We mould and assemble household machines for a large appliance maker, whose contract we renew in yearly talks.
It wants a robot vacuum cleaner that also mops hard floors, to sell with its existing charging dock.

1. We need 300,000 a year.
2. It must pass under furniture with 110 mm of clearance, and drive and turn on the spot between legs 420 mm apart. Soft bristles may brush the legs.
3. Dry mass is 4.2 kg at most.
4. It drives at 0.25 m/s or more, crosses sharp-edged sills of 15 mm, and never drives over a stair edge.
5. The fan is rated for 7000 Pa. The robot runs 1.75 hours on a charge at a mean draw of 43 W, at 14.4 V.
6. It holds at least 0.35 litre of dust and 0.25 litre of water. The user empties and fills it without turning it over.
7. On carpet, wet cloth stays at least 6 mm clear of the level the wheels run on.
8. A touch on its front, its flanks or its highest point must register at 6 N or less.
9. The user clears hair from everything that turns at the floor without tools.
10. The dock feeds 20 V to two plates under the robot. Each is 16 mm wide and 18 mm long. They lie 80.8 mm apart between centres, 122.5 mm ahead of the robot's middle and 11.4 mm above the floor, and lean 5°.
11. Any laser is class 1 to IEC 60825-1.
12. Motors, bearings and screws come in common trade sizes, as we may change sources after each year's talks.
13. We are plastics moulders with an assembly line. Our tool room builds moulds with straight slides, but no lifters or turning cores. The line works by hand with screwdrivers and small presses, so no lead may fit a socket where it does damage.

The designer's answer:

**What the floor asks of it**

Full of water and dust the robot weighs about 4.1 kg, or 40 N. On carpet I take a rolling drag of 0.15 of that, 6 N. At 0.3 m/s it carries 0.5 × 4.1 × 0.3² = 0.18 J into a sill. If the front gives 3 mm, the peak force is 2 × 0.18 / 0.003, about 120 N.

I set it out upside down: z counts from the turret's top toward the floor, which lies at z = 97.

**A round body that turns in a 420 mm gap**

A D-shaped body would sweep corners better. At 350 mm wide, with its front 175 mm ahead of the turning centre, its corners stand 247 mm out, so it needs 495 mm to turn. A round shell of 350 mm, whose loaded wheels stand 15 mm behind its middle, needs 2 × (175 + 15) = 380 mm.

The mapping laser must see all round, so it stands in a turret 16 mm above the lid. Behind the front window it would see half the room at best. The turret makes the robot 97 mm high, which the furniture allows.

Dust bin and water tank stand side by side in wells under a rear lid, and lift out upward. The battery lies across the front, and fan and mop drives fill the rear. Bin, tank and fan sit mostly behind the axle, so six steel plates, 0.27 kg in all, go into the front left corner. Their 27 kg·mm to the left outweighs the water's 19 to the right, and the rest goes toward balancing the pump and side brush drive. They also keep load on the front caster.

**Wheels on arms that hold their own motors**

A motor in line with each wheel would reach about 31 mm inboard, into bin and tank. I put it on the arm's pivot, ahead of the tyre, and run four gear stages of 64:1 along the 65 mm arm.

- The axle swings 28°, which is 29 mm of height. Under weight the arm rests on a moulded stop.
- A tension spring pulls 18 N at a 25 mm lever. Over 64 mm that presses the tyre down with 7 N.
- Half the 6 N drag at 35 mm radius takes 0.11 N·m. Each drive gives 0.2 rated and 0.8 peak.
- At the peak, the last pinion's teeth carry 0.8 / 0.0152 = 53 N over 4.5 mm of face. That is about 44 MPa in acetal, which yields at about 65 when cool. The nylon wheel's teeth carry about as much, close to yield when moist. Whether both survive repeated stalls has to be worked out warm; if not, the motor's current limit must come down.

Gear wheels alternate between acetal and nylon, so that unlike plastics mesh. Plates and cups are glass-filled nylon, which holds the shaft distances. The axle runs in two 685 bearings.

**Getting over a sill**

The belly clears the floor by 10 mm and curves up toward the front, where a 30° ramp on the cover's edge ends at 19 mm, so a 15 mm sill meets a slope. The caster fork's nose slopes by 30° too. A knock of 120 N at sill height acts 19.5 mm from the stem's socket: 2340 N·mm on a 5 mm steel stem, or 190 MPa. Four gussets carry it into the well's roof. Two small rollers behind the brush keep the belly from dragging.

**Raising wet pads with no room to lift a drive**

Two counter-rotating pads of 127 mm do the mopping. Lifting each drive with its pad is the obvious way, but the motors' tails already stand 1 mm from the deck. A separate lift motor would also need room there.

So only the spindle moves. The last gear is a sleeve with two helical ramps, and a cross pin in the spindle rides on them. Running forward lets a spring lower the pad; running backward winds it up. The travel is 9.5 mm in 139°: 7 to the floor, and 2.5 to follow it.

Lifting needs something to hold the spindle back. Spring and pad weigh on the pin with about 7 N. At 6.7 mm radius and a 30° ramp, with friction of 0.2, this takes 0.042 N·m. The shaft seal's drag, which I estimate at 0.06 N·m, supplies it.

In work, spring and weight press with about 3.8 N. With friction of 0.5 at 44 mm mean radius that is 0.084 N·m, and the seal brings it to 0.144. The drive gives 0.15 rated and 0.45 peak, so a floor with more friction runs it above its rating. The motor's heating there has to be worked out; if it is too much, the mop spring must be softer. Two 6803 bearings carry each sleeve.

**A brush that follows the floor, and its air**

A brush fixed in the chassis would dig in where the wheels sink into carpet, and lose the floor over hollows. The roller housing therefore hangs on two arms and drops up to 8.2°. At 7° the rubber fins and the wiping lip behind them touch a hard floor. A soft bellows with one deep fold joins the housing to the bin. I estimate that it resists with 0.05 N·m, against 0.1 from the housing's weight.

The surplus, 0.05 / 0.042 = 1.2 N, drags with about 0.02 N·m at the fins. The drive gives 0.06 at 1170 rpm, or 7.3 W from a 15 W motor. The side brush has 0.04 N·m; 0.3 N at its 57 mm tips needs 0.017.

Air passes from bin through filter and duct to a bought blower on rubber grommets, and leaves by the left rear vents. Its 0.009 N·m at 34,000 rpm is 32 W, within its 43 W supply. A 0.5 W motor turns the laser head through a belt at 5.9:1; the head's drag is still to be measured.

**Feeling a touch**

The bumper's strip has slots on two round pins. A frontal push slides it 4 mm, and a push on a flank swings it about the far pin onto the near switch. Its two springs push with 1.5 N at rest and 2.8 N at full travel. The turret cap slides back 2 mm against one spring of the same kind, from 0.8 to 1.1 N.

**Moulds without lifters**

At this volume nearly all structure is injection moulded. Shells, chassis and vessels are ABS, but the bin is clear polycarbonate. Walls are mostly about 2 mm with 0.6° of draft. Where hooks would need lifters, steel reaches through a window beside each barb, and slides form the vents, the brush housing's spout, the belt grooves and the notches in the side brush's shaft.

Foam seals are die cut, ballast plates and contacts stamped, axles and caster stem cold headed. The roller's core is sawn from an aluminium extrusion.

**Leads that find their own socket**

The main board has fifteen plugs. Only the two wheel plugs are alike, and the two mop plugs, and each pair has the same pins. A swap there does no damage and shows up in the first drive test. On the key board the three switch plugs are alike; a swap there is harmless too, and shows when each switch is pressed. The upper cover has two leads to the main board, each with slack, so they are plugged in before the cover is lowered.

Out at the parts, an encoder motor takes a JST XH plug of six ways, a drop sensor a ZH of three and the carpet sensor a ZH of four. None of these fits the main board, and a swap between like parts does no damage. The camera takes a PH of seven, as its lead does at the board, and that lead runs pin to pin. The light receiver takes an SH of three from the main board and an SH of four from the sending coil; neither fits any other socket.

**Order of assembly and service**

1. Each gearbox is closed with its own screws on the bench.
2. Mop and brush drives, duct, fan, pump and ballast go into the chassis from the deck side. Caster, roller module and wheel arms go in from the floor side.
3. Main board, laser unit, bin, tank and upper cover follow, then bumper, battery and bottom cover.
4. The brush guard hooks in next, and the mop discs and side brush go on last.

Once the mop discs and the side brush are off, five screws free the bottom cover, and the battery comes out. Two finger latches free the guard, and the roller then tilts out. The caster's pin snaps out of its fork.

**Check against the brief**

- Volume: the processes suit 300,000 a year; cavities and line stations are still to be counted.
- Height 97 mm of 110, and 380 mm of 420 to turn: both met. The mop pads stand 18 mm past the shell at the rear, but stay inside that circle. The soft bristles reach 215 mm from the turning centre and may brush the legs.
- Mass 3.76 kg dry, of 4.2: met.
- Speed: 490° a second at 35 mm radius is 0.30 m/s, above 0.25: met.
- Sills: the cover's ramp reaches 19 mm, but the tyres' grip on a sharp edge is to be tested. At 15 mm a tyre needs a grip of tan 55° = 1.4, more than plain rubber gives, so its blocks must catch the edge. If they slip, they must be deeper.
- Stair edges: sensors look down about 160 mm ahead of the axle and 55 mm behind it. Without the rear pair, which stands between drive wheels and pads, the robot could back only over ground it has just crossed. The controller holds reverse to 0.15 m/s. With 0.1 s to react and braking at 1 m/s², the robot then stops in 15 + 11 = 26 mm. Forward at 0.3 m/s the same sum gives 30 + 45 = 75 mm. The drive wheels stop 85 mm short of the edge, but the caster, 25 mm behind the front sensors, drops over it: missed there. The controller must react and brake faster; by how much is to be worked out. Stopping is to be tested both ways. The left rear sensor takes the room that a speaker would need, so a sounder on the main board gives the signals.
- Suction: the blower is rated for 7000 Pa. What reaches the brush is to be tested.
- Run time: 14.4 V × 6.4 Ah is 92 Wh, or 2.14 h at 43 W: met. Cells of 2.6 Ah would give 74.9 Wh and 1.74 h, under a minute short and with no reserve for ageing; these of 3.2 Ah may lose 18% first. At full suction the fan alone takes 43 W, and the run falls to about an hour and a quarter. At 2 A a full charge takes over 3.2 h.
- Dust: 95 cm² × 49.7 mm is 0.47 L; less filter and lid, about 0.42 L. Water: 49 cm² × 49.7 mm and 27 cm² × 21.7 mm make 0.30 L; less grips and valve corner, about 0.28 L. Against 0.35 and 0.25 both are met, and both vessels lift out from above.
- Wet cloth: 7 mm clear where 6 is asked, met. The lift depends on the seal's drag, which must be tested new, worn and wet.
- Touch: on the front, and on the flanks as far back as the bumper reaches, the springs leave room under 6 N; friction and switches are to be tested. The flanks behind the bumper feel nothing, and the turret feels only a knock from ahead, not one from above, behind or square to its side: missed there. The cap must give to every side and downward, and each rear flank needs a sprung panel, all onto switches; springs and room are to be worked out.
- Hair: met for main roller, caster, mop discs and side brush. A screw in the side brush would call for a screwdriver, so two fingers in its socket catch notches in the shaft. I estimate 17 N to pull it off; that hold is to be tried. Only two of the shaft's four sides have notches: a quarter turn off, the brush slides on without a click and holds by friction alone. Until all four sides have them, it must be turned until it clicks. Missed for the sill rollers behind the bottom cover, and for the drive wheels. The sill rollers must snap out through the cover. The right one's inner saddle stands partly over the tank well's drain, so saddles and drain have to be laid out anew. The drive wheels can't come off by hand, in wells with no room beside them, so their hubs need openings through which a finger draws the hair off the axle; that is to be tried with the wheels sprung out.
- Dock plates: met in width, length, place and lean. The stampings measure 17.6 mm over their bent legs, to be flat over 16; at 16 over the legs they would be flat over 14.4 only. Contact on the dock is to be tested.
- Lasers: class 1 modules; the finished robot is to be tested.
- Trade sizes: met for motors, bearings and screws. Laser unit and computer are single modules and harder to change.
- Moulds: met. Leads: met, at both boards and out at the motors and sensors.
- Line: screwdrivers and small presses don't do for the welded tank top and lid hinges, nor for the soldered computer and motor tags, nor for the many glued parts. I must ask whether you can weld, solder and glue, or have these joints changed.

**Open points**

The model that follows has no turret cap that gives to every side and downward, no sprung panels on the rear flanks, no sill rollers that snap out, no openings in the wheel hubs and no notches on the other two sides of the side brush's shaft. Its release waits for these, and for a shorter forward stop at stairs.

design.py (build123d, millimetres) builds the pieces and their assembly, and ends with product, the parts list, where each made piece names the folder of its shop programs. Its other words: bodies: what moves as one, the first standing still; joins: how the copies of a body hold; joints: a tree, each at 0 in the pose drawn; stops: copies that meet at the end of a range; couples: gears, screws, belts and cables; followers: pushed along until they touch; springs: their two ends; cables: drawn only; order: each copy with the way it comes from, and how far; show: about six seconds of the product at work; beside: lies by the product; bends: pressed aside as the other moves; limbs: a latch, tab or flap that bends as part of its piece; yearly: how many are made in a year; spec: the ratings, loads, sizes and flows of such a product; drives: what moves each axis; tolerances: datums, sizes and fits that matter, by piece. Part 1 of 5:

FILE: design.py
"""Robot vacuum and mop, lying on its turret. It drives toward -y, its right side is +x, and its floor side is +z."""
import functools
import math

from build123d import *


# ---- Moulding and screws
DRAFT, SHUT_OFF, BLADE = 0.6, 2.5, 3  # of walls, of windows in which steel shuts on steel, and of the slender blades that reach through them
WALL = 2
BLEND, THIN_BLEND, RIB_BLEND = 1, 0.8, 0.5  # radii of inside corners: between walls, between thin walls, and at a rib's root
PILOT, CLEAR = 2.3, 3.2  # for 2.9 thread-forming screws
SMALL_PILOT, SMALL_CLEAR = 1.75, 2.5  # for 2.2 thread-forming screws
PRESS, SEAT, GLUE = 0.04, 0.09, 0.06  # interference in plastic, of a machined or knurled seat and of a plain moulded one; play of a glued seat
LAND = 2.8  # the length of a press seat that has no draft
SIDES = (1, -1)  # right, left


def both(*points):
    """Each point on the right, then its twin on the left."""
    return [(side * x, y) for x, y in points for side in SIDES]


def polar(radius, angle, about=(0, 0)):
    return about[0] + radius * math.cos(math.radians(angle)), about[1] + radius * math.sin(math.radians(angle))


# ---- Shell
RADIUS = 175
TOP = 16  # face of lid and trim
DECK = TOP + WALL  # face of the upper cover under them
CEILING = DECK + WALL
RIM = 77  # floor-side edge of the white wall
SKIRT = 2.2  # thickness of the white wall
PANEL_R, DECK_R = 163, 167.5
REAR_START, REAR_LEAN = 14, 3  # the rear wall's ends
BUMPER_END, BUMPER_TRAVEL = 3, 4
VENT_X, VENT_W, VENT_Z, VENT_H = 48, 44, (34, 39, 44, 49, 54, 59), 2.4
WINDOW_W, WINDOW_Z = 150, (23.5, 68.5)
GATE_LAND_W, GATE_LAND_Z = 16, (WINDOW_Z[1] - 3, WINDOW_Z[1] + 2.5)
RECESS_W, RECESS_Z, RECESS_Y = 66, (26.5, 65.5), -167
STRIP_R, STRIP_Z = (165.8, 172.5), (74.2, 76.8)
STRIP_SCREWS = both(*[polar(STRIP_R[1] - 3.2, angle - 90) for angle in (16.5, 54, 84.5)])
STRIP_SEAT, STRIP_SLOTS = 75.3, (-20, 20)
GUIDE_PINS, GUIDE_D = both((92, -124)), 5
BUMPER_SPRING_X, BUMPER_SPRING_Y, BUMPER_SPRING_Z = 102, (-135, -118), 26.5
STRIKER_X, STRIKER_Y = 124, -113

# ---- Underside
BELLY, BELLY_FLAT_R, BELLY_CURVE = 87, 95, 345
TAIL, RAMP_Y = 78, (10, 68)  # the underside steps back over the mops
COVER_FRONT_R, COVER_REAR_R = 166.5, 172.3
SILL_SLOPE = 30  # of the ramps on the cover's front edge and the caster's nose, which ride up a sill
LEAD_IN_Z, LEAD_IN_SHIFT = 78, 3  # where the cover's ramp starts, and how far back its centre lies, so that it runs out at the flanks
KEEL_Z, KEEL_W, KEEL_Y, KEEL_ARC = 84.5, 84, (48, 85), 66
BAY_W, BAY_Y = 211, (-53, 9)
WHEEL_SLOT_X, WHEEL_SLOT_Y = (107.3, 146.5), (-41, 52)
CASTER, CASTER_WELL = (0, -127), 50
CONTACTS, CONTACT_W, CONTACT_L, CONTACT_Z, CONTACT_TILT = both((40.4, -122.5)), 17.6, 18, 85.6, 5  # the width is over the bent legs; 16 of it are flat
CONTACT_T, CONTACT_SEAT = 0.4, 3
FRONT_DROPS = [(side * 52, -144.5, side * 20) for side in SIDES]  # x, y, turn
SIDE_DROPS = [(side * 157, -14, 90) for side in SIDES]
REAR_DROPS = [(side * 126, 70, 0) for side in SIDES]  # between the drive wheels and the mop pads
DROP_Z, DROP_BODY = 77, (17, 6.6)
CARPET, CARPET_D = (32.5, -148), 13
BRUSH, BRUSH_HOLE = (117.5, -90), 31
DISH, DISH_R = (114, -84, 80.3), 130
MOP, MOP_HOLE, MOP_DISH = (65, 112), 30, (36, 0.5)  # the dish round a socket: radius, depth
SILLS, SILL_Z, SILL_D, SILL_L, SILL_PIN = both((76, 37)), 79.5, 10, 29, 40
NOZZLES, DRAIN = [(95, 94), (-79, 88)], (108, 90)
FRONT_SCREWS, FRONT_SEAT = both((75, -109)), 80.5
REAR_SCREWS, REAR_SEAT = [(0, 122), *both((146, 66))], 75.3
LABEL_W, LABEL_Y = 101, (-89, -60)
FRAME_T, FRAME_GAP = 1.1, 1.2  # the ribs round the battery, and their distance from its flanks
LEAD_NOTCH_X, LEAD_NOTCH_Z = (32, 58), 82  # lets the battery's leads through them

# ---- Top
TURRET, TURRET_R, COLLAR_R = (0, -38), 37.5, 42
PILLARS, PILLAR_D, STUB_D = [polar(34, angle) for angle in (90, 210, 330)], 6, 4
TURRET_TRAVEL, RING_Z = 2, (DECK + 0.2, CEILING - 0.2)  # a knock pushes the cap back
TURRET_SPRING, TURRET_STRIKER, TAIL_X, TAIL_Z = (-46, -19), (-62, -12), -32.6, 23.2
LID_Y = -56
HINGE_X, HINGE_Y, HINGE_Z, HINGE_W, HINGE_T = 113, -62, 21.5, 18, 2.8
LID_OPEN = 95  # past upright, with its edge on the trim
SCOOP_W, SCOOP_Y, SCOOP_Z = 44, (143, 168), 29  # lets a finger under the lid
MAGNETS = both((96, 122))
TRIM_SCREWS, TRIM_POST = both((138, -72), (72, -100), (56, -142)), DECK + 5
KEYS_Y, KEYS_X, KEY_D = -118, (-22, 0, 22), 12
KEY_BOARD_Z, KEY_SCREW_X = 24, 39
OPTICS_Y, OPTICS_W, OPTICS_Z, LENS_Z = -161.3, 62, (25, 64), 51.5
OPTICS_SCREWS, OPTICS_SEAT = both((36, -157)), 26
LASERS, RECEIVERS = both((24, 45)), both((9, 33))  # x, z

# ---- Chassis
FLOOR, UNDER = 71.5, 74  # its floor's two faces
CHASSIS_R, CHASSIS_SHIFT, CHASSIS_REAR_R = 164.8, 3, 171
ROOF, WHEEL_ROOF, TYRE_ROOF, CASTER_ROOF, ROOF_T = 43.5, 34, 23.5, 60.2, 1.8
WELL_X, WELL_Y, WELL_WALL = 105.2, (9.5, 92), 2.4
WELL_CORNER = (48, 71)  # the rear corners are cut off from this x to this y
BIN_X, TANK_X = 29, 31.4
SHELF_X, SHELF_Y = (44.5, 92.5), -51.5  # the tank reaches over the roller
CAVITY_Y = (-53.4, 7.7)
BATTERY_L, BATTERY_W, BATTERY_Y = 135, 38, -75.1
INLET_X, INLET_Z = (-37, 17), (52, 63)
INLET_FRAME_Y, INLET_RIM = (7.4, 9), (11.5, 5.2)  # the bellows' frame, and its window's reach beside and over the inlet
INLET_FOOT = (-10, 14, UNDER + 1.6)
LATCH_X, LATCH_W, LATCH_Z = -38, 16, 32  # of the bin's lid
OUTLET_X, OUTLET_Z, OUTLET_Y = (-30, 20), (57.8, 68.5), 93.6
BODY_SCREWS, BODY_JOINT = both((81, -83), (157, 30), (62, 152)), 30
BOARD_Z, BOARD_T = 38.6, 1.6  # the main board's underside; its parts face the deck
BOARD_X, BOARD_Y = (-78, 63), (-146, -88)
BOARD_SCREWS = both((58.5, -92.5), (58.5, -124))
PLUG_SERIES = {"ZH": (1.5, 5.5), "PH": (2, 7), "XH": (2.5, 7), "VH": (3.96, 16.5)}  # JST: pitch, and height of the leads' ends
PLUGS = {  # on the main board: x, y, turn, ways, series. Only plugs with the same pins are alike; the battery's is on the underside
    "left wheel": (-42, -92.5, 0, 8, "PH"), "left mop": (-24.5, -92.5, 0, 6, "PH"), "roller": (-12.5, -92.5, 0, 2, "XH"), "fan": (-1.2, -92.5, 0, 4, "XH"), "lidar": (12.4, -92.5, 0, 5, "PH"),
    "right mop": (26.8, -92.5, 0, 6, "PH"), "right wheel": (44.2, -92.5, 0, 8, "PH"), "pump": (48, -100, 0, 2, "PH"), "battery": (56, -108.3, 90, 5, "VH"),
    "left sensors": (-45, -141, 0, 5, "ZH"), "keys": (-24, -141, 0, 8, "ZH"), "optics": (0, -141, 0, 7, "PH"), "right sensors": (24, -141, 0, 7, "ZH"), "dock": (41, -141, 0, 3, "XH"), "side brush": (56, -141, 0, 3, "PH"),
}
KEY_PLUGS = {"main board": (-16, 8), "turret": (-29, 2), "left bumper": (-37, 2), "right bumper": (37, 2)}  # along the key board's rear edge: x, ways
COMPUTER, COMPUTER_PINS = (-32, -120), (-32, -133)  # the mapping computer hangs under the board
# The counterweight on the left balances the full tank on the right, and keeps the caster down when the mops press.
WEIGHT_OUTLINE = [(-89, -76), (-138, -76), (-128, -93), (-112, -111), (-89, -128), (-79, -134), (-79, -93), (-89, -89)]
WEIGHT_SCREWS, WEIGHT_T, WEIGHT_PLATES = [(-94, -110), (-118, -86)], 3, 6
FAN, FAN_R, FAN_Z, FAN_INLET = (0, 134), 33, (26, 54), 26
FAN_SCREWS, DUCT_Z = both((38, 124)), 56
FAN_TURN, FAN_NOZZLE, SCROLL_H = 30, (-32.8, -12, 37), 15  # its nozzle points at the left vents
RUBBER_GROMMET_HOLE = 6  # hole in the panel
RUBBER_GROMMET_T = 1.5  # panel thickness
RUBBER_GROMMET_BORE = 4  # bore, for the fan's screw
RUBBER_GROMMET_OD = 9  # flange diameter
RUBBER_GROMMET_F = 1.5  # flange thickness, each side
RUBBER_GROMMET_H = 4.5  # height over all
RUBBER_GROMMET_SKIN = 0  # skin that closes the bore at the outer face, 0 if open
FAN_EAR_T, GROMMET_Z = RUBBER_GROMMET_T, FAN_Z[1] - RUBBER_GROMMET_T - RUBBER_GROMMET_F
PUMP, PUMP_SCREWS, PUMP_Z = (122, 70), [(134, 61), (134, 79)], 44
VALVE, VALVE_Z, ELBOW_Z = (92, 62), 64, 68.3
WHEEL_LEAD, BATTERY_PLUG, PLUG_BODY = (101.5, -54), (58, -102.5), (20, 6)
FILTER_X, FILTER_Y, FILTER_TOP = (-43, 23), (76.8, 86.8), 27.6
WELL_DRAINS = [(-38, 48), (60, 35)]  # under the gates of bin and tank

# ---- Gearboxes. Each is a motor plate from z = 0 and a cup; a stage is (module, pinion, wheel).
PLATE, GEAR_ROOM, CUP = 2, 12, 14.2
GEAR_Z, GEAR_FACE = (2.4, 11.5), 4
PIN_D, PIN_L, PIN_PLAY = 2, 14, 0.12  # the pins are pressed into the plate, and dowel the cup
PIN_TIGHT, PIN_SNUG, PINION_GRIP = 1.98, 2.06, 0.02  # a pin's holes in plate and cup; a pinion's bore under its motor's shaft
SHIFT, BACKLASH = 0.3, 0.16  # in modules
WHEEL_STAGES = [(0.5, 12, 30), (0.5, 14, 44), (0.8, 12, 36), (0.8, 14, 38)]
MOP_STAGES = [(0.5, 12, 44), (0.8, 12, 36), (0.8, 14, 46)]
BRUSH_STAGES = [(0.5, 12, 44), (0.8, 12, 36), (0.8, 14, 34)]
ROLLER_STAGES = [(0.6, 12, 52), (0.8, 16, 30)]


def shafts(stages, headings, output=(0, 0)):
    """The shafts of a gear train from motor to output; each heading leads from a wheel to its pinion."""
    places = [output]
    for (module, pinion, wheel), heading in zip(stages[::-1], headings[::-1]):
        places.insert(0, polar(module * (pinion + wheel) / 2, heading, places[0]))
    return places


ARM_L = sum(module * (pinion + wheel) / 2 for module, pinion, wheel in WHEEL_STAGES)
WHEEL_SHAFTS = shafts(WHEEL_STAGES, [180] * 4, (ARM_L, 0))
MOP_SHAFTS = shafts(MOP_STAGES, [-50, -15, 10])
BRUSH_SHAFTS = shafts(BRUSH_STAGES, [238, 225, 205])
ROLLER_SHAFTS = shafts(ROLLER_STAGES, [-69, -69])
DRIVE_Z = 55.2  # motor face of the mop and side brush drives
BRUSH_NECK, BRUSH_ARMS = DISH[2] - 3.4 - DRIVE_Z, (90, 210, 330)
BRUSH_CAP, BRUSH_SOCKET, BRUSH_REACH, BRUSH_DROOP = 24, 5.1, 57, 18
BRUSH_END = BRUSH_NECK + 0.8 + BRUSH_SOCKET  # the fitted brush's arms pass 1.2 over the cover
MOP_EARS = [(-22, -12), (15, 23), (65, -22.5)]
BRUSH_EARS = [(18.5, 8.5), (-20, 13), (-12, -28.5)]
DRIVE_SCREWS = [(side * (MOP[0] + x), MOP[1] + y) for side in SIDES for x, y in MOP_EARS] + [(BRUSH[0] + x, BRUSH[1] + y) for x, y in BRUSH_EARS]
ROLLER_EARS = [(25.5, 3.5), (-25.5, 3.5)]
MOP_TIES, BRUSH_TIES, ROLLER_TIES = [(36, -20), (-8, 24)], [(-44, -9.5), (2, -20.8)], [(-3, -37)]  # screws that hold a gearbox shut by itself
MOTOR_D, MOTOR_L, MOTOR_SHAFT, MOTOR_BOSS, MOTOR_SCREW = 24.4, 30.8, 2, 6.4, 8.5  # size 370
BIG_MOTOR_D, BIG_MOTOR_L, BIG_MOTOR_SHAFT, BIG_MOTOR_BOSS, BIG_MOTOR_SCREW = 27.7, 37.8, 2.3, 10, 8  # size 385
FLAT_MOTOR_L, FLAT_MOTOR_BOSS = 12.3, 6  # size 300

# ---- Wheels
ARM_X, PIVOT_Y, PIVOT_Z = 131, -49, 52
AXLE_OUT, AXLE_IN = 91, 62  # sprung out, and under the robot's weight
ARM_OUT, ARM_IN = (math.degrees(math.asin((z - PIVOT_Z) / ARM_L)) for z in (AXLE_OUT, AXLE_IN))
ARM_R, ARM_END_R = 15, 18
ARM_SCREWS, ARM_SEAT = [(x, side * y) for x, y in ((14, 12.4), (54.4, 15.4)) for side in SIDES], CUP - 1.2
LUG_L, LUG_R, PEG_D = 26, 4, 4
LUG = polar(LUG_L, -90 - (ARM_OUT + ARM_IN) / 2)
PEG_Y, PEG_Z = polar(LUG_L, -90 + (ARM_OUT - ARM_IN) / 2, (PIVOT_Y, PIVOT_Z))
SPRING_X, ANCHOR_Y = 139.5, 14
SLEEVE_D, SADDLE_X, TRUNNION_D, WELL_OUTER = 28, (111, 113.2), 8, 146.9
CAP_SCREWS = [(111, -69.5), (141, -69.5)]
TYRE_D, TYRE_Z, TREAD, BLOCKS, HUB_D = 70, (-22.5, -0.7), 1.5, 16, 60
AXLE_STEPS = [(8, -22.3), (6, -20.6), (5, -14), (4.6, PLATE)]  # diameter, from z
AXLE_END = 11.3

# ---- Caster
TRAIL, CASTER_Z, CASTER_D, CASTER_W = 8, 83.5, 27, 22
FORK_R, FORK_Z, STEM_D, SOCKET_Z = 22, (66, 87), 5, (48, 62.5)
STEM_HEAD, CLIP_D, CLIP_T = 7.5, 4, 0.7  # DIN 6799
CASTER_PIN, CASTER_THROAT = (3, 32), 2.52
NOSE_R, FORK_BLEND = 19, 2  # the fork's flat crown, from the roller's middle, and the fillet at its hub
GUSSETS, GUSSET_T, GUSSET_R, GUSSET_Z = (45, 135, 225, 315), 1.4, 23, 49  # brace the socket on its roof
JAW_T, JAW_ROOT, JAW_GAP = 2.8, 73.5, 1  # the sprung jaw of each pin seat: its thickness, its root, and the slit round it

# ---- Main roller
ROLLER_Y, ROLLER_Z, ROLLER_R = -24, 71, 21
ROLLER_X, TROUGH_X = (-76.8, 89), (-81, 92.5)
TROUGH_R, TROUGH_T, FLANGE_Z, FLANGE_Y = 21.8, 1.5, (77, 79), (-48.8, 2)
FLOAT_X, FLOAT_Y, FLOAT_W, TAIL_L = 77.2, -66, 7.6, 7
KEEPER_X = FLOAT_W / 2 + 2.4  # from an arm to the cover's ribs over its pivot
FLOAT, FLOAT_WORK = 8.2, 7  # to the stop, and to where fins and lip meet a hard floor
SPOUT_Y, SPOUT_Z, SPOUT_LEAN = -5.2, (50, 61), 24  # its face leans with the trough
SPOUT_RIM, CUFF_T = 2.2, 0.7  # of the bellows' front flange
FOLD_DEPTH, FOLD_T = (15, 3, 5), (1.8, 0.73, 1.02)  # of the bellows: at its sides, toward the deck and toward the floor, for a wall of 0.65
FINS, FIN_TWIST, FIN_T, CORE_D, PLUG_LIP, DOG = 6, 36, 1.4, 16, 1.2, 6.6
CORE_BORE, CORE_CORNER = 12.8, 5  # a rounded square, which keys the plugs
GUARD_W, GUARD_Y, GUARD_Z, GUARD_T = 208, (-50.5, 7.3), 88, 1.6
MOUTH_X, MOUTH_Y = (-81, 90), (-39, -9)
LIP_W, LIP_H = 5, 2.3
SLOPE_Y, SLOPE_Z = -40, 84.5
CLIPS_X, HOOKS_X, CLIP_W, BARB = (-61.5, -13.5, 22.5, 70.5), (-61.5, 61.5), 8, 0.8
GUARD_LATCHES, GUARD_LATCH_L, GUARD_SWING = [(-29, -1), (38, 1)], 15, 7  # x, and the side of its root
TONGUE_Y, LEG_KNEE = GUARD_Y[1] - 1.8, GUARD_Z - 3  # a leg tapers from its knee
SLIT_PITCH = 28

# ---- Mop spindles, in the gearbox's frame
SOCKET_D, SOCKET_TOP, HEX, HEX_DEPTH = 25, 82 - DRIVE_Z, 10, 12
MAGNET_Z = SOCKET_TOP - HEX_DEPTH - 2.6
MOP_LIFT, MOP_TURN, RAMP_FOOT, RIB_T, SLEEVE_SEAT = 9.5, 139, -8.2, 1.6, 17 + PRESS  # the pad meets the floor after 7, and can follow it 2.5 further
MOP_PITCH = MOP_LIFT * 360 / MOP_TURN
SPINDLE_D, SPINDLE_END, SPINDLE_BORE, SPINDLE_SKIRT, DOME_Z = 10, -23, 4.5, 9.5, -32.9
SPRING_GUIDE_D, SPRING_GUIDE_L = 3.8, 5.6  # the pin in the dome that keeps the spring straight
SEAL_D, SEAL_H, SEAL_Z, MOP_PILOT = 32, 4, 71.9, 29.6
CROSS_PIN_TURN, CROSS_PIN_Z = 20.5, RAMP_FOOT - MOP_LIFT - 2.8
DISC_D, GUTTER_D, PAD_D, PAD_T, PAD_HOLE, TAPE_T = 118, 82, 127, 4, 32, 0.5

# ---- Lidar
LIDAR_PLATE, LIDAR_MOTOR = (27, 28.8), polar(50, 224)
LIDAR_SHAFT, SHAFT_FLAT = 8, 0.5  # the motor's shaft: its length, and the depth of its flat
LIDAR_SCREWS = [(26, -27), (22, 29), (-22, 29)]
BELT_D, BELT_Z, BELT_BIG, BELT_SMALL = 1.5, 23, 53, 9
HEAD_D, HEAD_Z = 55, (3.5, 16)
FINDER_X, FINDER_Z, EYE_H, FINDER_SCREWS = (-11, 11), 9.8, 7.2, both((20.5, 0))  # its laser and its lens
FINDER_LEAD, COIL_LEAD = (0, 18), (0, -16.4)
TOOTH_R, TOOTH_Z, LIDAR_TEETH, FORK_W = (20.3, 21.5), 22.5, 15, 4  # the head's optical fork counts them
LINK_SCREWS, LINK_Z, LINK_T = both((19, 0)), 34.4, 1.2  # the board that receives the head's light

# ---- Microswitch 13 x 6 with lever
SWITCH_T, SWITCH_PITCH, LEVER_HINGE, LEVER_L, LEVER_FREE, LEVER_DOWN = 5.8, 6.5, (-5.4, 5.3), 10.8, 12.5, 2
WHEEL_SWITCH = (123.6, PEG_Y + PEG_D / 2 + 5.85)
BUMPER_SWITCH = (STRIKER_X - 4, STRIKER_Y + BUMPER_TRAVEL + 6.15)
TURRET_SWITCH = (TURRET_STRIKER[0] + 4, TURRET_STRIKER[1] + TURRET_TRAVEL + 5.85)


# ---- Outlines and drafted features

def rectangle(x0, x1, y0, y1, corner=0):
    with BuildSketch() as outline:
        with Locations(((x0 + x1) / 2, (y0 + y1) / 2)):
            size = abs(x1 - x0), abs(y1 - y0)
            RectangleRounded(*size, corner) if corner else Rectangle(*size)
    return outline.sketch


def centred(at, width, length, corner=0, turn=0):
    return rectangle(-width / 2, width / 2, -length / 2, length / 2, corner).moved(Location((*at, 0), turn))


def polygon(points, corner=0, inset=0):
    area = sum(a[0] * b[1] - a[1] * b[0] for a, b in zip(points, [*points[1:], points[0]]))
    with BuildSketch() as outline:
        Polygon(*(points if area > 0 else points[::-1]), align=None)
        if inset:
            offset(amount=-inset, kind=Kind.INTERSECTION)
        if corner:
            fillet(outline.vertices(), corner)
    return outline.sketch


def discs(*circles, tangent=False):
    """Circles (x, y, r) run together; with tangent, each is joined to the next by straight flanks."""
    with BuildSketch() as outline:
        for x, y, r in circles:
            with Locations((x, y)):
                Circle(r)
        for (x0, y0, r0), (x1, y1, r1) in zip(circles, circles[1:]) if tangent else ():
            way, spread = math.degrees(math.atan2(y1 - y0, x1 - x0)), math.degrees(math.acos((r0 - r1) / math.hypot(x1 - x0, y1 - y0)))
            Polygon(polar(r0, way - spread, (x0, y0)), polar(r1, way - spread, (x1, y1)), polar(r1, way + spread, (x1, y1)), polar(r0, way + spread, (x0, y0)), align=None)
    return outline.sketch


def drafted(outline, z0, z1, draft=DRAFT):
    """The outline, true at z0, drawn to z1 and narrowing on the way; a negative draft widens it."""
    solid = Solid.extrude(outline.face().moved(Pos(0, 0, z0)), (0, 0, z1 - z0))
    walls = [face for face in solid.faces() if abs(face.normal_at().Z) < 0.01]
    return solid.draft(walls, Plane((0, 0, z0), z_dir=(0, 0, z1 - z0)), draft) if draft else solid


def cone(at, d, z0, z1, draft=DRAFT):
    plane, high = Plane((*at, z0), x_dir=(1, 0, 0), z_dir=(0, 0, z1 - z0)), abs(z1 - z0)
    return Solid.make_cone(d / 2, d / 2 - high * math.tan(math.radians(draft)), high, plane) if draft else Solid.make_cylinder(d / 2, high, plane)


def rod(start, end, d):
    way = Vector(end) - Vector(start)
    return Solid.make_cylinder(d / 2, way.length, Plane(start, z_dir=way))


def edges_at(solid, *levels):
    return [edge for edge in solid.edges() if any(all(abs((edge @ share).Z - z) < 0.001 for share in (0, 0.5, 1)) for z in levels)]


def rounded(solid, radius, *levels):
    """The solid with its edges at these heights rounded."""
    return solid.fillet(radius, edges_at(solid, *levels))


def inside_corners(solid):
    """The edges at which two faces meet in a sharp inside corner."""
    sides = {}
    for face in solid.faces():
        for edge in face.edges():
            normal = face.normal_at(edge @ 0.5)
            sides.setdefault(edge, []).append((normal, normal.cross(edge % 0.5)))
    return [edge for edge, pair in sides.items() if len(pair) == 2 and pair[0][1].dot(pair[1][0]) > 0.3]


def blend(radius, *levels):
    """Fillets the inside corners of the piece in hand, at these heights or else all."""
    corners = inside_corners(solid())
    fillet([edge for edge in edges_at(solid(), *levels) if edge in corners] if levels else corners, radius)


def pad(outlines, z0, z1, draft=DRAFT):
    add([drafted(outline, z0, z1, draft) for outline in (outlines if isinstance(outlines, list) else [outlines])])


def pocket(outlines, z0, z1, draft=DRAFT):
    add([drafted(outline, z0, z1, draft) for outline in (outlines if isinstance(outlines, list) else [outlines])], mode=Mode.SUBTRACT)


def boss(points, d, z0, z1, draft=DRAFT):
    add([cone(at, d, z0, z1, draft) for at in points])


def bore(points, d, z0, z1, draft=0):
    add([cone(at, d, z0, z1, draft) for at in points], mode=Mode.SUBTRACT)


def pilot(points, d, z0, z1):
    """Cored holes, true at their mouths at z0."""
    bore(points, d, z0, z1, DRAFT)


def press_seat(at, d, floor, mouth, lead_in=3):
    """A bore that grips on a straight land at its floor, and opens from there."""
    edge = floor + math.copysign(LAND, mouth - floor)
    bore([at], d, floor, edge)
    bore([at], d, edge, mouth, -lead_in)


def turned(*profile):
    """A solid of revolution about z through points (r, z)."""
    return Solid.revolve(Face(Wire.make_polygon([(r, 0, z) for r, z in profile])), 360, Axis.Z)


def along_x(outline, x0, x1):
    """An outline drawn in y and z, run from x0 to x1."""
    return Solid.extrude(outline.face().moved(Plane.YZ.offset(x0).location), (x1 - x0, 0, 0))


def along_y(outline, y0, y1, draft=0):
    """An outline drawn in x and z, true at y0 and run to y1."""
    return drafted(outline, -y0, -y1, draft).moved(Plane.XZ.location)


def left_hand(part, about=Plane.YZ):
    with BuildPart() as twin:
        add(part)
        mirror(about=about, mode=Mode.REPLACE)
    return twin.part


ORIGIN = [(0, 0)]


# ---- Covers

def belly(inset):
    """All that lies within the underside's skin, set in by inset."""
    with BuildPart() as form:
        with BuildSketch(Plane.XZ):
            with BuildLine():
                sweep_angle = 14
                crown = CenterArc((BELLY_FLAT_R, BELLY - BELLY_CURVE), BELLY_CURVE - inset, 90 - sweep_angle, sweep_angle)
                edge = crown @ 0
                Polyline(edge, (2 * RADIUS, edge.Y), (2 * RADIUS, 0), (0, 0), (0, BELLY - inset), crown @ 1)
            make_face()
        revolve(axis=Axis.Z, revolution_arc=360)
        slope = (BELLY - TAIL) / (RAMP_Y[1] - RAMP_Y[0])
        with BuildSketch(Plane.YZ) as ramp:
            Polygon((RAMP_Y[0] - 20, BELLY + 20 * slope - inset), (RAMP_Y[1], TAIL - inset), (400, TAIL - inset), (400, 120), (RAMP_Y[0] - 20, 120), align=None)
            fillet(ramp.vertices().filter_by(lambda corner: abs(corner.X - RAMP_Y[1]) < 0.1), 100)
        extrude(amount=400, both=True, mode=Mode.SUBTRACT)
        with Locations(Location((DISH[0], DISH[1], DISH[2] + DISH_R), (90, 0, 0))):
            Sphere(DISH_R + inset, mode=Mode.SUBTRACT)  # dish for the side brush
        with BuildSketch(mode=Mode.PRIVATE) as keel:  # the keel between the mop discs
            add(rectangle(-KEEL_W / 2 + 3 * inset, KEEL_W / 2 - 3 * inset, KEEL_Y[0] + 0.7 * inset, KEEL_Y[1] - 1.5 * inset))
            with Locations(*both(MOP)):
                Circle(KEEL_ARC + 0.65 * inset, mode=Mode.SUBTRACT)
        pad(keel.sketch, KEEL_Z - inset, TAIL - inset - 0.5, -25)
    return form.part


def drop_windows(grow=0):
    return [centred((x, y), 19 + 2 * grow, 10 + 2 * grow, 3.5 + grow, turn) for x, y, turn in FRONT_DROPS] + [centred((x, y), 24 + 2 * grow, 7 + 2 * grow, 2.5 + grow, turn) for x, y, turn in SIDE_DROPS] + [centred((x, y), 14 + 2 * grow, 6 + 2 * grow, 2 + grow, turn) for x, y, turn in REAR_DROPS]


def drop_funnels(grow):
    return [Solid.make_loft([foot.wire().moved(Pos(0, 0, DROP_Z)), mouth.wire().moved(Pos(0, 0, BELLY))], True) for foot, mouth in zip(drop_windows(grow), drop_windows(grow + 1))]


def battery_frame():
    """Ribs that carry the battery and the roller housing's pivots to the cups of the front screws.."""
    x, inner = FLOAT_X - KEEPER_X, BATTERY_W + 2 * FRAME_GAP
    front = BATTERY_Y - inner / 2
    with BuildPart(mode=Mode.PRIVATE) as frame:
        with BuildSketch(mode=Mode.PRIVATE) as ribs:
            add(centred((0, BATTERY_Y), 2 * x + FRAME_T, inner + 2 * FRAME_T))
            add(centred((0, BATTERY_Y), 2 * x - FRAME_T, inner, BLEND), mode=Mode.SUBTRACT)
            add([rectangle(side * x - FRAME_T / 2, side * x + FRAME_T / 2, FRONT_SCREWS[0][1] + 3, front) for side in SIDES])
        pad(ribs.sketch, UNDER + 0.3, BELLY, -DRAFT)
        pocket([centred(at, 4, 9.4) for at in both((x, FLOAT_Y))], UNDER, FLANGE_Z[1] + 0.2, 1)  # step over the saddles
        pocket(rectangle(*LEAD_NOTCH_X, front - 3, front + 3), UNDER, LEAD_NOTCH_Z, 10)
    return frame.part


def sill_lead_in(inset=0):
    """What the ramp takes off the cover's front edge, set in by inset."""
    foot, start = COVER_FRONT_R + LEAD_IN_SHIFT, LEAD_IN_Z - inset
    radius = lambda z: foot - (z - start) / math.tan(math.radians(SILL_SLOPE))
    ring = turned((radius(RIM), RIM), (radius(RIM), BELLY), (radius(BELLY), BELLY)).moved(Location((0, LEAD_IN_SHIFT, 0), 90))
    return ring & drafted(rectangle(-RADIUS, RADIUS, -RADIUS, LEAD_IN_SHIFT), UNDER, BELLY + 1, 0)


def make_bottom_cover():
    with BuildPart() as cover:
        add(belly(0))
        with BuildSketch(Plane.XY.offset(FLOOR)):
            Circle(COVER_REAR_R)
            add(rectangle(-RADIUS, RADIUS, -RADIUS, REAR_START + REAR_LEAN + 0.5), mode=Mode.SUBTRACT)
            Circle(COVER_FRONT_R)
        extrude(amount=100, mode=Mode.INTERSECT)
        add(sill_lead_in(), mode=Mode.SUBTRACT)
        with BuildPart(mode=Mode.SUBTRACT):  # hollow, less the collars and cups that stand inside
            add(belly(WALL))
            bore([CASTER], CASTER_WELL + 2.4, UNDER + 0.3, BELLY, -1)
            add(drop_funnels(1.3), mode=Mode.SUBTRACT)
            bore(FRONT_SCREWS, 11.4, FRONT_SEAT - 1.7, BELLY, -2)
            bore(REAR_SCREWS, 10.4, UNDER, BELLY, -2)
            add(battery_frame(), mode=Mode.SUBTRACT)
            pocket([centred((side * (FLOAT_X + way * KEEPER_X), FLOAT_Y), 1.6, 7) for side in SIDES for way in SIDES], FLANGE_Z[1] + 0.2, BELLY, -1)  # keep the roller housing's pivots in
            pocket([centred(at, 9, 1.6) for at in both((92, -132))], STRIP_Z[1] + 0.2, BELLY, -1)  # keep the bumper strip down
            pocket(centred(INLET_FOOT[:2], 16, 1.6), INLET_FOOT[2] + 0.2, BELLY, -1)  # keeps the bellows' frame in
            pocket([centred(polar(CARPET_D / 2 + 1.2, angle, CARPET), 4, 1.4) for angle in (90, 270)], DROP_Z, BELLY, -1)  # keep the carpet sensor in
        add([turned((0, TAIL - MOP_DISH[1]), (MOP_HOLE / 2, TAIL - MOP_DISH[1]), (MOP_DISH[0], TAIL), (0, TAIL)).moved(Pos(*at)) for at in both(MOP)], mode=Mode.SUBTRACT)
        openings = [rectangle(-BAY_W / 2, BAY_W / 2, *BAY_Y, 7), *[rectangle(side * WHEEL_SLOT_X[0], side * WHEEL_SLOT_X[1], *WHEEL_SLOT_Y, 2) for side in SIDES]]
        openings += [centred(at, CONTACT_W + 8, CONTACT_L + 9, 4) for at in CONTACTS] + [centred(at, SILL_L + 4, SILL_D + 5, 3) for at in SILLS]
        pocket(openings, UNDER, BELLY + 1, -1)
        add(drop_funnels(0), mode=Mode.SUBTRACT)
        pocket([centred((x, y), 21.4, 9.4, 2.2, turn) for x, y, turn in REAR_DROPS], UNDER, DROP_Z, 0)  # the rear sensors' flanges lie in the skin, which keeps them in
        bore([CASTER], CASTER_WELL - 1.2, UNDER, BELLY + 1, -4)
        for points, d in (([CARPET], CARPET_D + 0.4), ([BRUSH], BRUSH_HOLE), (both(MOP), MOP_HOLE), ([*NOZZLES, DRAIN], 6), (FRONT_SCREWS + REAR_SCREWS, CLEAR)):
            bore(points, d, FLOOR, BELLY + 1)
        bore(FRONT_SCREWS, 8.2, FRONT_SEAT, BELLY + 1, -2)
        bore(REAR_SCREWS, 7, REAR_SEAT, BELLY + 1, -2)
        pocket(rectangle(-LABEL_W / 2, LABEL_W / 2, *LABEL_Y, 3), BELLY - 0.3, BELLY + 1, 0)  # recess for the rating label
    return cover.part


def rear_half():
    """All that lies behind the ends of the rear wall."""
    lean = REAR_LEAN / (RIM - TOP)
    return along_x(polygon([(REAR_START - TOP * lean, 0), (300, 0), (300, 120), (REAR_START + (120 - TOP) * lean, 120)]), -300, 300)


BIN_CORNERS = [(-WELL_X, WELL_Y[0]), (BIN_X, WELL_Y[0]), (BIN_X, WELL_Y[1]), (-WELL_CORNER[0], WELL_Y[1]), (-WELL_X, WELL_CORNER[1])]
TANK_CORNERS = [(WELL_X, WELL_Y[0]), (WELL_X, WELL_CORNER[1]), (WELL_CORNER[0], WELL_Y[1]), (TANK_X, WELL_Y[1]), (TANK_X, WELL_Y[0])]
SHELF_CORNERS = [(SHELF_X[0], WELL_Y[0]), (SHELF_X[0], SHELF_Y), (SHELF_X[1], SHELF_Y), (SHELF_X[1], WELL_Y[0])]


def bin_outline(inset):
    return polygon(BIN_CORNERS, max(3 - inset, 1), inset)


def tank_outline(inset):
    return polygon(TANK_CORNERS + SHELF_CORNERS, 2, inset)


def vent_slots():
    return [along_y(centred((side * VENT_X, z), VENT_W, VENT_H, 1), RADIUS + 30, 150, 0) for side in SIDES for z in VENT_Z]


def hinge_slots():
    return [drafted(rectangle(x - HINGE_W / 2 - 0.5, x + HINGE_W / 2 + 0.5, y - 4, y + 21), DECK, HINGE_Z + 4, SHUT_OFF) for x, y in both((HINGE_X, HINGE_Y))]


def switch_seat(at, floor, seat):
    """A pad with two pegs for a microswitch, whose lever faces forward."""
    pad(centred((at[0], at[1] - 0.5), 11, 3), floor, seat)
    boss([(at[0] + way * SWITCH_PITCH / 2, at[1]) for way in SIDES], 2 + SEAT, seat, seat + math.copysign(3, seat - floor), 0)


def spring_seat(x, y, z):
    """A pocket on the deck for the rear end of a spring."""
    pad(rectangle(x - 5, x + 5, y - 5, y + 1.9), CEILING, z + 4.5)
    pocket(rectangle(x - 3.2, x + 3.2, y - 6, y), z - 3.2, z + 5, -DRAFT)


def finger_scoop(grow):
    """A hollow in deck and rim that deepens toward the rear."""
    (front, rear), half = SCOOP_Y, SCOOP_W / 2 + grow
    slope = along_x(polygon([(front - 2.6 * grow, DECK), (front - 2.6 * grow, TOP - 1), (RADIUS + 5, TOP - 1), (RADIUS + 5, SCOOP_Z + grow), (rear - 0.2 * grow, SCOOP_Z + grow)]), -RADIUS, RADIUS)
    return slope & drafted(rectangle(-half, half, 0, RADIUS + 10), TOP - 1, FLOOR, 3)


def latch_room():
    """Room in front of the bin for its lid's latch."""
    return centred((LATCH_X, WELL_Y[0] - 2), LATCH_W + 3, 7.6, 1)


def make_upper_cover():
    """Deck, rim and rear wall. The deck is."""
    flare = (RIM - TOP) * math.tan(math.radians(DRAFT))
    pillars = [(x + TURRET[0], y + TURRET[1]) for x, y in PILLARS]
    with BuildPart() as cover:
        with BuildSketch(Plane.XZ) as wall:
            Polygon((PANEL_R + 0.6, TOP), (RADIUS - flare, TOP), (RADIUS, RIM + 0.5), (RADIUS - SKIRT, RIM + 0.5), (RADIUS - SKIRT - flare, DECK), (DECK_R, DECK), (DECK_R, CEILING), (PANEL_R + 0.6, CEILING), align=None)
            fillet(wall.vertices().group_by(Axis.Y)[1], BLEND)
            fillet(wall.vertices().group_by(Axis.Y)[0].sort_by(Axis.X)[-1], 1.5)
        revolve(axis=Axis.Z)
        add(rear_half(), mode=Mode.INTERSECT)
        add(vent_slots(), mode=Mode.SUBTRACT)
        boss(ORIGIN, 2 * DECK_R, DECK, CEILING, 0)
        boss([TURRET], 2 * COLLAR_R, DECK, TOP, 0)  # collar under the turret
        bore([TURRET], 2 * (COLLAR_R - WALL), CEILING, DECK)
        bore([TURRET], HEAD_D + 3, TOP, CEILING)
        with BuildSketch(Plane.XY.offset(TOP)):  # guide the turret's cap, and end its travel
            with Locations(*[(x, y + TURRET_TRAVEL / 2) for x, y in pillars]):
                SlotOverall(TURRET_TRAVEL + STUB_D, STUB_D + 0.3, rotation=90)
        extrude(amount=CEILING - TOP, mode=Mode.SUBTRACT)
        spring_seat(TURRET_SPRING[0], TURRET_SPRING[1] + BUMPER_SPRING[4], TAIL_Z)
        switch_seat(TURRET_SWITCH, CEILING, TAIL_Z - SWITCH_T / 2)
        add(finger_scoop(WALL) & cone((0, 0), 2 * RADIUS - 2 * SKIRT, DECK, RIM, 0))
        add(finger_scoop(0), mode=Mode.SUBTRACT)
        pocket([bin_outline(-0.6), tank_outline(-0.6), latch_room()], DECK, CEILING, 0)
        # bosses for the screws from the chassis, the key board and the optics
        boss(BODY_SCREWS, 6.2, CEILING, BODY_JOINT, 1)
        pilot(BODY_SCREWS, PILOT, BODY_JOINT, CEILING)
        for points, seat in ((both((KEY_SCREW_X, KEYS_Y)), KEY_BOARD_Z), (OPTICS_SCREWS, OPTICS_SEAT)):
            boss(points, 4.8, CEILING, seat, 1)
            pilot(points, SMALL_PILOT, seat, DECK)
        bore([(x, KEYS_Y) for x in KEYS_X], KEY_D + 0.6, DECK, CEILING)
        boss(TRIM_SCREWS, 8.6, CEILING, TRIM_POST + 1.6, 1)  # cups for the trim's posts
        bore(TRIM_SCREWS, 5.6, DECK, TRIM_POST, 1)
        bore(TRIM_SCREWS, SMALL_CLEAR + 0.3, DECK, TRIM_POST + 1.6)
        boss(MAGNETS, 12.6, CEILING, CEILING + 2.2, 0)  # cups for the lid's magnets
        boss(MAGNETS, 9, CEILING + 2.2, CEILING + 4.2, 0)
        bore(MAGNETS, 9.6, DECK, DECK + 2.6)
        bore(MAGNETS, 6 + GLUE, DECK + 2.6, DECK + 4.5)
        for side in SIDES:
            x = side * HINGE_X
            pad(centred((x, HINGE_Y), HINGE_W + 10, 6.4), CEILING, HINGE_Z + 3, 1)  # saddles for the lid's hinge
            pocket(centred((x, HINGE_Y), HINGE_W + 6.6, 3.2), DECK, HINGE_Z, 0)
            add(rod((x - HINGE_W / 2 - 3.3, HINGE_Y, HINGE_Z), (x + HINGE_W / 2 + 3.3, HINGE_Y, HINGE_Z), 3.2), mode=Mode.SUBTRACT)
            spring_seat(side * BUMPER_SPRING_X, BUMPER_SPRING_Y[1], BUMPER_SPRING_Z)
            switch_seat((side * BUMPER_SWITCH[0], BUMPER_SWITCH[1]), CEILING, BUMPER_SPRING_Z - SWITCH_T / 2)
        add(hinge_slots(), mode=Mode.SUBTRACT)
        ribs = [centred((0, y), 140, 1.3) for y in (-135, -88)] + [rectangle(side * x, side * (x + 1.3), y0, y1) for side in SIDES for x, y0, y1 in ((49, -152, -62), (30, 98, 160), (83, 92, 140), (152, -45, 18))]
        pad(ribs, CEILING, CEILING + 2.5, 1)
    return cover.part


def panel_outline(y0, y1):
    with BuildSketch() as outline:
        Circle(PANEL_R)
        add(rectangle(-RADIUS, RADIUS, y0, y1), mode=Mode.INTERSECT)
        with Locations(TURRET):
            Circle(COLLAR_R + 0.5, mode=Mode.SUBTRACT)
        fillet(outline.vertices().filter_by(lambda corner: abs(corner.Y - LID_Y) < 2), 1.5)
    return outline.sketch


def make_top_trim():
    with BuildPart() as trim:
        pad(panel_outline(-RADIUS, LID_Y - 0.6), DECK, TOP, 1)
        bore([(x, KEYS_Y) for x in KEYS_X], KEY_D + 0.6, TOP, DECK)
        boss(TRIM_SCREWS, 4.6, DECK, TRIM_POST, 1)
        pilot(TRIM_SCREWS, SMALL_PILOT, TRIM_POST, DECK - 0.6)
        pad([centred((side * HINGE_X + way * (HINGE_W / 2 + 1.8), HINGE_Y), 2, 2.6) for side in SIDES for way in SIDES], DECK, HINGE_Z - 1.6, 0)  # keep the hinge pins in
    return trim.part


def make_lid():
    with BuildPart() as lid:
        pad(panel_outline(LID_Y, RADIUS), TOP, DECK, 0)
        add(along_x(polygon([(LID_Y - 1, TOP - 0.4), (LID_Y + 1.9, DECK + 0.5), (LID_Y - 1, DECK + 0.5)]), -RADIUS, RADIUS), mode=Mode.SUBTRACT)  # swings clear of the trim
        pocket(centred((0, PANEL_R), SCOOP_W, 10, 4), TOP, DECK, 0)  # finger notch
        boss(MAGNETS, 8.6, DECK, DECK + 2.3, 0)
        bore(MAGNETS, 6 + GLUE, DECK + 2.3, DECK + 0.5)
        boss([(x + 1.25, y) for x, y in both((HINGE_X, HINGE_Y + 16))], 2.4, DECK, DECK + 1.8, 0)  # locate the hinges
    return lid.part


def make_lid_hinge():
    """A gooseneck about its pin, which lies along z."""
    foot = DECK - HINGE_Z
    with BuildPart() as hinge:
        with BuildSketch(mode=Mode.PRIVATE) as neck:
            Circle(8.4 + HINGE_T)
            Circle(8.4, mode=Mode.SUBTRACT)
            Polygon((0, 0), (4, foot), (14, foot), (14, 14), polar(14, 89), align=None, mode=Mode.INTERSECT)
            add(centred(polar(5, 80), 10, HINGE_T, turn=80))
            Circle(2.6)
            add(rectangle(8.6, 20, foot, foot + 1.8))
        pad(neck.sketch, 0, HINGE_W / 2)
        pad(neck.sketch, 0, -HINGE_W / 2)
        boss(ORIGIN, 3, -HINGE_W / 2 - 3, HINGE_W / 2 + 3, 0)
        pocket(rectangle(14.7, 17.3, foot - 1, foot + 3), 0, HINGE_W, -DRAFT)  # notch for the lid's peg
    return hinge.part


def make_turret_cap():
    with BuildPart() as cap:
        boss(ORIGIN, 2 * TURRET_R, 5, 0, 2)
        fillet(cap.faces().sort_by(Axis.Z)[0].edges(), 2)
        bore(ORIGIN, 2 * (TURRET_R - WALL), 5, WALL, 2)
        blend(BLEND, WALL)
        boss(PILLARS, PILLAR_D + 0.4, WALL, TOP, 0.8)
        boss(PILLARS, STUB_D, TOP, RING_Z[0], 0)
        pilot(PILLARS, SMALL_PILOT, RING_Z[0], WALL + 3)
    return cap.part


def tail_room():
    """The ring is cut away under its tail."""
    y = TURRET_SPRING[1] - TURRET[1]
    return rectangle(-2 * COLLAR_R, TAIL_X, y - 9.5, y + 10)


def make_turret_ring():
    """Holds the cap's pillars under the collar. Its tail carries the return spring and works the turret's switch.."""
    (x, y), (strike_x, strike_y) = ((x - TURRET[0], y - TURRET[1]) for x, y in (TURRET_SPRING, TURRET_STRIKER))
    with BuildPart() as ring:
        add(tube(2 * (COLLAR_R - WALL - TURRET_TRAVEL - 0.3), HEAD_D + 2 * TURRET_TRAVEL + 1.6, *RING_Z))
        pocket(tail_room(), *RING_Z, 0)
        pad(rectangle(TAIL_X - 0.4, TAIL_X + 2, y - 8, y - 2), RING_Z[0], TAIL_Z + 0.9)
        tail = [(TAIL_X, y - 8), (TAIL_X, y - 2), (x + 6, y), (x + 2.2, y), (x + 2.2, y + 5), (x - 2.2, y + 5), (x - 2.2, y), (strike_x + 4, y), (strike_x + 0.8, strike_y), (strike_x - 0.8, strike_y), (strike_x - 2, y - 5), (x, y - 8)]
        pad(polygon(tail), TAIL_Z - 0.9, TAIL_Z + 0.9, 0)
        bore(PILLARS, SMALL_CLEAR, *RING_Z)
    return ring.part


def make_keypad():
    """Three keys on a silicone web, whose frame bears on the key board.."""
    keys = [(x, 0) for x in KEYS_X]
    with BuildPart() as keypad:
        pad(centred((0, 0), 66, 20, 4), CEILING, KEY_BOARD_Z, 1)
        pocket(centred((0, 0), 62, 16, 2), KEY_BOARD_Z, CEILING + 0.8, 1)
        boss(keys, KEY_D, CEILING, TOP + 0.1, 1)
        boss(keys, 3, CEILING + 0.8, KEY_BOARD_Z - 1.7, 3)
    return keypad.part


def window_outline(grow=0):
    with BuildSketch() as outline:
        add(rectangle(-WINDOW_W / 2 - grow, WINDOW_W / 2 + grow, WINDOW_Z[0] - grow, WINDOW_Z[1] + grow))
        fillet(outline.vertices().group_by(Axis.Y)[-1], 8 + grow)
        fillet(outline.vertices().group_by(Axis.Y)[0], 12 + grow)
    return outline.sketch


def bumper_section(place, flare=0):
    """Wall and top lip, cut square to the wall."""
    inner, lip = RADIUS - SKIRT, PANEL_R + BUMPER_TRAVEL + 0.5
    with BuildSketch(mode=Mode.PRIVATE) as wall:
        Polygon((lip, TOP - 0.2 - flare), (RADIUS, TOP + 0.2 - flare), (RADIUS, RIM - 0.15 + flare), (inner, RIM + flare), (inner, DECK - 0.1 - flare), (lip, DECK - 0.4 - flare), align=None)
        fillet(wall.vertices().group_by(Axis.X)[1].sort_by(Axis.Y)[0], BLEND)
        fillet(wall.vertices().group_by(Axis.X)[-1], 1.2)
    return wall.face().moved(place * Plane.XZ.location)


def strip_lug(x, y):
    return discs((x, y, 2.3), (x, y - 45, 3.3), tangent=True)


def make_bumper():
    inner, ends, short = RADIUS - SKIRT, 11.2, 1.5  # for draft, the arc stops short of a half turn and its ends flare
    run_out = BUMPER_END + RADIUS * math.sin(math.radians(short))
    with BuildPart() as bumper:
        revolve(bumper_section(Rot(0, 0, 180 + ends)), axis=Axis.Z, revolution_arc=180 - 2 * ends)
        stations = [(Rot(0, 0, -ends), 0), (Rot(0, 0, -(ends + short) / 2), 0.18), (Rot(0, 0, -short), 0.36), (Rot(0, 0, -short) * Pos(0, run_out), 0.45)]
        end = Solid.make_loft([bumper_section(*station).outer_wire() for station in stations])
        add([end, end.mirror(Plane.YZ)])
        add(along_y(window_outline(0.1), -RADIUS - 1, -150, 0), mode=Mode.SUBTRACT)
        with BuildPart():  # what stands on the wall's inside
            for x, y in STRIP_SCREWS:
                flank = polygon([(y + 3, STRIP_Z[0]), (y - 50, STRIP_Z[0]), (y - 50, STRIP_Z[0] - 6.2), (y + 3, STRIP_Z[0] - 5.4)])
                add(drafted(strip_lug(x, y), STRIP_Z[0], STRIP_Z[0] - 7, 0) & along_x(flank, x - 5, x + 5))
            for side in SIDES:
                add(along_y(centred((side * BUMPER_SPRING_X, BUMPER_SPRING_Z), 1.8, 8), BUMPER_SPRING_Y[0], -RADIUS, -1))
                add(along_y(centred((side * BUMPER_SPRING_X, BUMPER_SPRING_Z), 1.8, 4.4), BUMPER_SPRING_Y[0], BUMPER_SPRING_Y[0] + 5, 1))
                add(along_y(centred((side * STRIKER_X, BUMPER_SPRING_Z), 1.6, 5), STRIKER_Y, -RADIUS, -1))
            add(cone((0, 0), 2 * inner + 1, 0, 100, 0), mode=Mode.INTERSECT)
        pilot(STRIP_SCREWS, SMALL_PILOT, STRIP_Z[0], STRIP_Z[0] - 7)
    return bumper.part

def make_bumper_strip():
    """Its slots ride on two round pins: a push from ahead slides the bumper back, and one on a flank swings it about the far pin, onto the near switch."""
    with BuildPart() as strip:
        with BuildSketch(Plane.XY.offset(STRIP_Z[0])):
            Circle(STRIP_R[0], mode=Mode.ADD)
            for side in SIDES:  # tongues that ride on the chassis
                add(rectangle(side * (GUIDE_PINS[0][0] - 5.5), side * (GUIDE_PINS[0][0] + 5.5), -RADIUS, GUIDE_PINS[0][1] + 5.5, 3), mode=Mode.SUBTRACT)
                add(rectangle(side * 155, side * RADIUS, -47, -35, 2), mode=Mode.SUBTRACT)
        inside = extrude(amount=STRIP_Z[1] - STRIP_Z[0], mode=Mode.PRIVATE)
        pad(discs((0, 0, STRIP_R[1])), *STRIP_Z, 0)
        add(inside, mode=Mode.SUBTRACT)
        pocket(rectangle(-RADIUS, RADIUS, BUMPER_END - 1, RADIUS), *STRIP_Z, 0)
        with BuildSketch(Plane.XY.offset(STRIP_Z[0])):
            with Locations(*[(x, y - BUMPER_TRAVEL / 2) for x, y in GUIDE_PINS]):
                SlotOverall(BUMPER_TRAVEL + GUIDE_D, GUIDE_D + 0.3, rotation=90)
        extrude(amount=5, mode=Mode.SUBTRACT)
        bore(STRIP_SCREWS, SMALL_CLEAR, *STRIP_Z)
        bore(STRIP_SCREWS, 4.7, STRIP_SEAT, STRIP_Z[1])
        pocket([centred(polar(sum(STRIP_R) / 2, angle - 90), 10, 2.4, 0.6, angle) for angle in STRIP_SLOTS], STRIP_Z[1] - 1, STRIP_Z[1], 0)
    return strip.part


def recess_outline(grow=0):
    return rectangle(-RECESS_W / 2 - grow, RECESS_W / 2 + grow, RECESS_Z[0] - grow, RECESS_Z[1] + grow, 7 + grow)


def make_window():
    inner = RADIUS - SKIRT
    with BuildPart() as window:
        add(along_y(window_outline(), -RADIUS - 1, -140))
        add(turned((inner - 0.3, 0), (RADIUS, 0), (RADIUS, 100), (inner - 0.3, 100)), mode=Mode.INTERSECT)
        with BuildPart():  # glue lands at both ends, and one in the middle whose free end takes the gate
            add([along_y(rectangle(side * (WINDOW_W / 2 - 2.5), side * (WINDOW_W / 2 + 4), WINDOW_Z[0] + 11, WINDOW_Z[1] - 7, 1), -RADIUS, -140) for side in SIDES])
            add(along_y(rectangle(-GATE_LAND_W / 2, GATE_LAND_W / 2, *GATE_LAND_Z, 1), -RADIUS, -140))
            add(turned((inner - 1.6, 0), (inner - 0.05, 0), (inner - 0.05, 100), (inner - 1.6, 100)), mode=Mode.INTERSECT)
        with BuildPart():  # the funnel toward the camera
            add(along_y(recess_outline(1.6), -RADIUS, RECESS_Y, 12))
            add(cone((0, 0), 2 * RADIUS - 2, 0, 100, 0), mode=Mode.INTERSECT)
        add(along_y(recess_outline(0.2), -RADIUS - 1, RECESS_Y + 1, 12), mode=Mode.SUBTRACT)
    return window.part


def make_optics_bracket():
    """Hangs from the deck behind the window's funnel, and carries camera, line lasers and dock receivers.."""
    frame = lambda inset: rectangle(-OPTICS_W / 2 + inset, OPTICS_W / 2 - inset, OPTICS_Z[0] + inset, OPTICS_Z[1] - inset, 5 - inset)
    with BuildPart() as bracket:
        add(along_y(frame(0), OPTICS_Y, OPTICS_Y + 6.5, 1))
        add(along_y(frame(1.8), OPTICS_Y + 6.5, OPTICS_Y + 1.8, 1), mode=Mode.SUBTRACT)
        add([along_y(rectangle(side * (OPTICS_W / 2 - 3.5), side * (OPTICS_SCREWS[0][0] + 3.5), OPTICS_SEAT, OPTICS_SEAT + 1.8), OPTICS_Y, OPTICS_Y + 7.5, DRAFT) for side in SIDES])
        for places, d in ((LASERS, 6), (RECEIVERS, 5)):
            add([along_y(discs((x, z, d / 2 + 1.4)), OPTICS_Y + 1.8, OPTICS_Y + 4.2, 2) for x, z in places])
            add([along_y(discs((x, z, (d + GLUE) / 2)), OPTICS_Y, OPTICS_Y + 7, -DRAFT) for x, z in places], mode=Mode.SUBTRACT)
        add(along_y(centred((0, LENS_Z), 36, 17, 3), OPTICS_Y, OPTICS_Y + 1.8), mode=Mode.SUBTRACT)
        pocket([discs((x, y, SMALL_CLEAR / 2 - 0.05), (x, y + 8, SMALL_CLEAR / 2 + 0.15), tangent=True) for x, y in OPTICS_SCREWS], OPTICS_SEAT - 1, OPTICS_SEAT + 3, 0)
    return bracket.part


def make_optics_pane():
    """Dark to the eye and clear to infrared; z points forward, the origin lies on the lens."""
    with BuildPart() as pane:
        pad(rectangle(-OPTICS_W / 2, OPTICS_W / 2, OPTICS_Z[0] - LENS_Z, OPTICS_Z[1] - LENS_Z, 5), 0, 1.2, 0)
        pocket(centred((0, 0), 36.4, 17.4, 3.2), 0, 1.2, 0)
    return pane.part


# ---- Chassis

def tank_room(inset, floor, radius):
    """The tank's form, set in from its well: deep beside the bin, shallow over the roller."""
    shelf = rectangle(SHELF_X[0] + inset, SHELF_X[1] - inset, SHELF_Y + inset, WELL_Y[0] + 10, 2)
    with BuildPart(mode=Mode.PRIVATE) as room:
        for outline, z in ((polygon(TANK_CORNERS, 2, inset), FLOOR - floor), (shelf, ROOF - floor)):
            add(rounded(drafted(outline, FLOOR, DECK - 1, -DRAFT) & cone((0, 0), 2 * RADIUS, 0, z, 0), radius, z))
        blend(2)
    return room.part


def wheel_well(side, grow=0):
    inner, lane, front, step, rear = ARM_X - MOTOR_L - 4.6 - grow, WELL_X + 1.8 - grow, PIVOT_Y - 16.4 - grow, PIVOT_Y + 16.4 + grow, WHEEL_SLOT_Y[1] + 0.9 + grow
    return polygon([(side * x, y) for x, y in ((inner, front), (WELL_OUTER + grow, front), (WELL_OUTER + grow, rear), (lane, rear), (lane, step), (inner, step))])


def contact_plane(at):
    """The top of a charging contact, which leans with the underside."""
    return Location((*at, CONTACT_Z), (CONTACT_TILT, 0, 0))


def inlet_window(inset):
    """The seat of the bellows' frame, in x and z."""
    top, wide = INLET_Z[0] - INLET_RIM[1] + inset, INLET_RIM[0] - inset
    narrow = wide - (UNDER - top) * math.tan(math.radians(SHUT_OFF))
    return polygon([(INLET_X[0] - wide, UNDER), (INLET_X[0] - narrow, top), (INLET_X[1] + narrow, top), (INLET_X[1] + wide, UNDER)])


def chassis_windows():
    """The two openings that cross a wall and the floor: for the bellows, and for the tank's elbow."""
    front = INLET_FRAME_Y[0] - 0.05
    slot = polygon([(front - 0.3, UNDER), (front, INLET_Z[0] - INLET_RIM[1]), (WELL_Y[0] + 0.3, INLET_Z[0] - INLET_RIM[1]), (WELL_Y[0] + 1.5, UNDER)])
    return [along_y(inlet_window(0), 0, 2 * WELL_Y[0]) & along_x(slot, -WELL_X, WELL_X),
            drafted(rectangle(WELL_X - 1.6, WELL_X + WELL_WALL + 1.6, VALVE[1] - 3.4, VALVE[1] + 3.4), UNDER, FLOOR - 7, SHUT_OFF)]


def roof_slots():
    """Openings for the spring lugs, the wheels' plugs and the roller's motor."""
    lugs = [rectangle(side * (ARM_X - 6), side * (WELL_OUTER - 1.2), PIVOT_Y - 12, PEG_Y + LUG_R, 1) for side in SIDES]
    return [*lugs, *[centred(at, 6, 19, 2) for at in both(WHEEL_LEAD)], rectangle(-96.5, -37.5, CAVITY_Y[0] + 0.9, -11, 2)]


def bay(outlines, z0, z1, grow=0):
    """Outlines run together and drawn up to a roof, with all corners rounded: a room, or with grow the wall round it."""
    with BuildSketch(mode=Mode.PRIVATE) as plan:
        add(outlines)
        fillet(plan.vertices(), BLEND + grow + 0.6)
    return rounded(drafted(plan.sketch, z0, z1), BLEND + grow, z1)
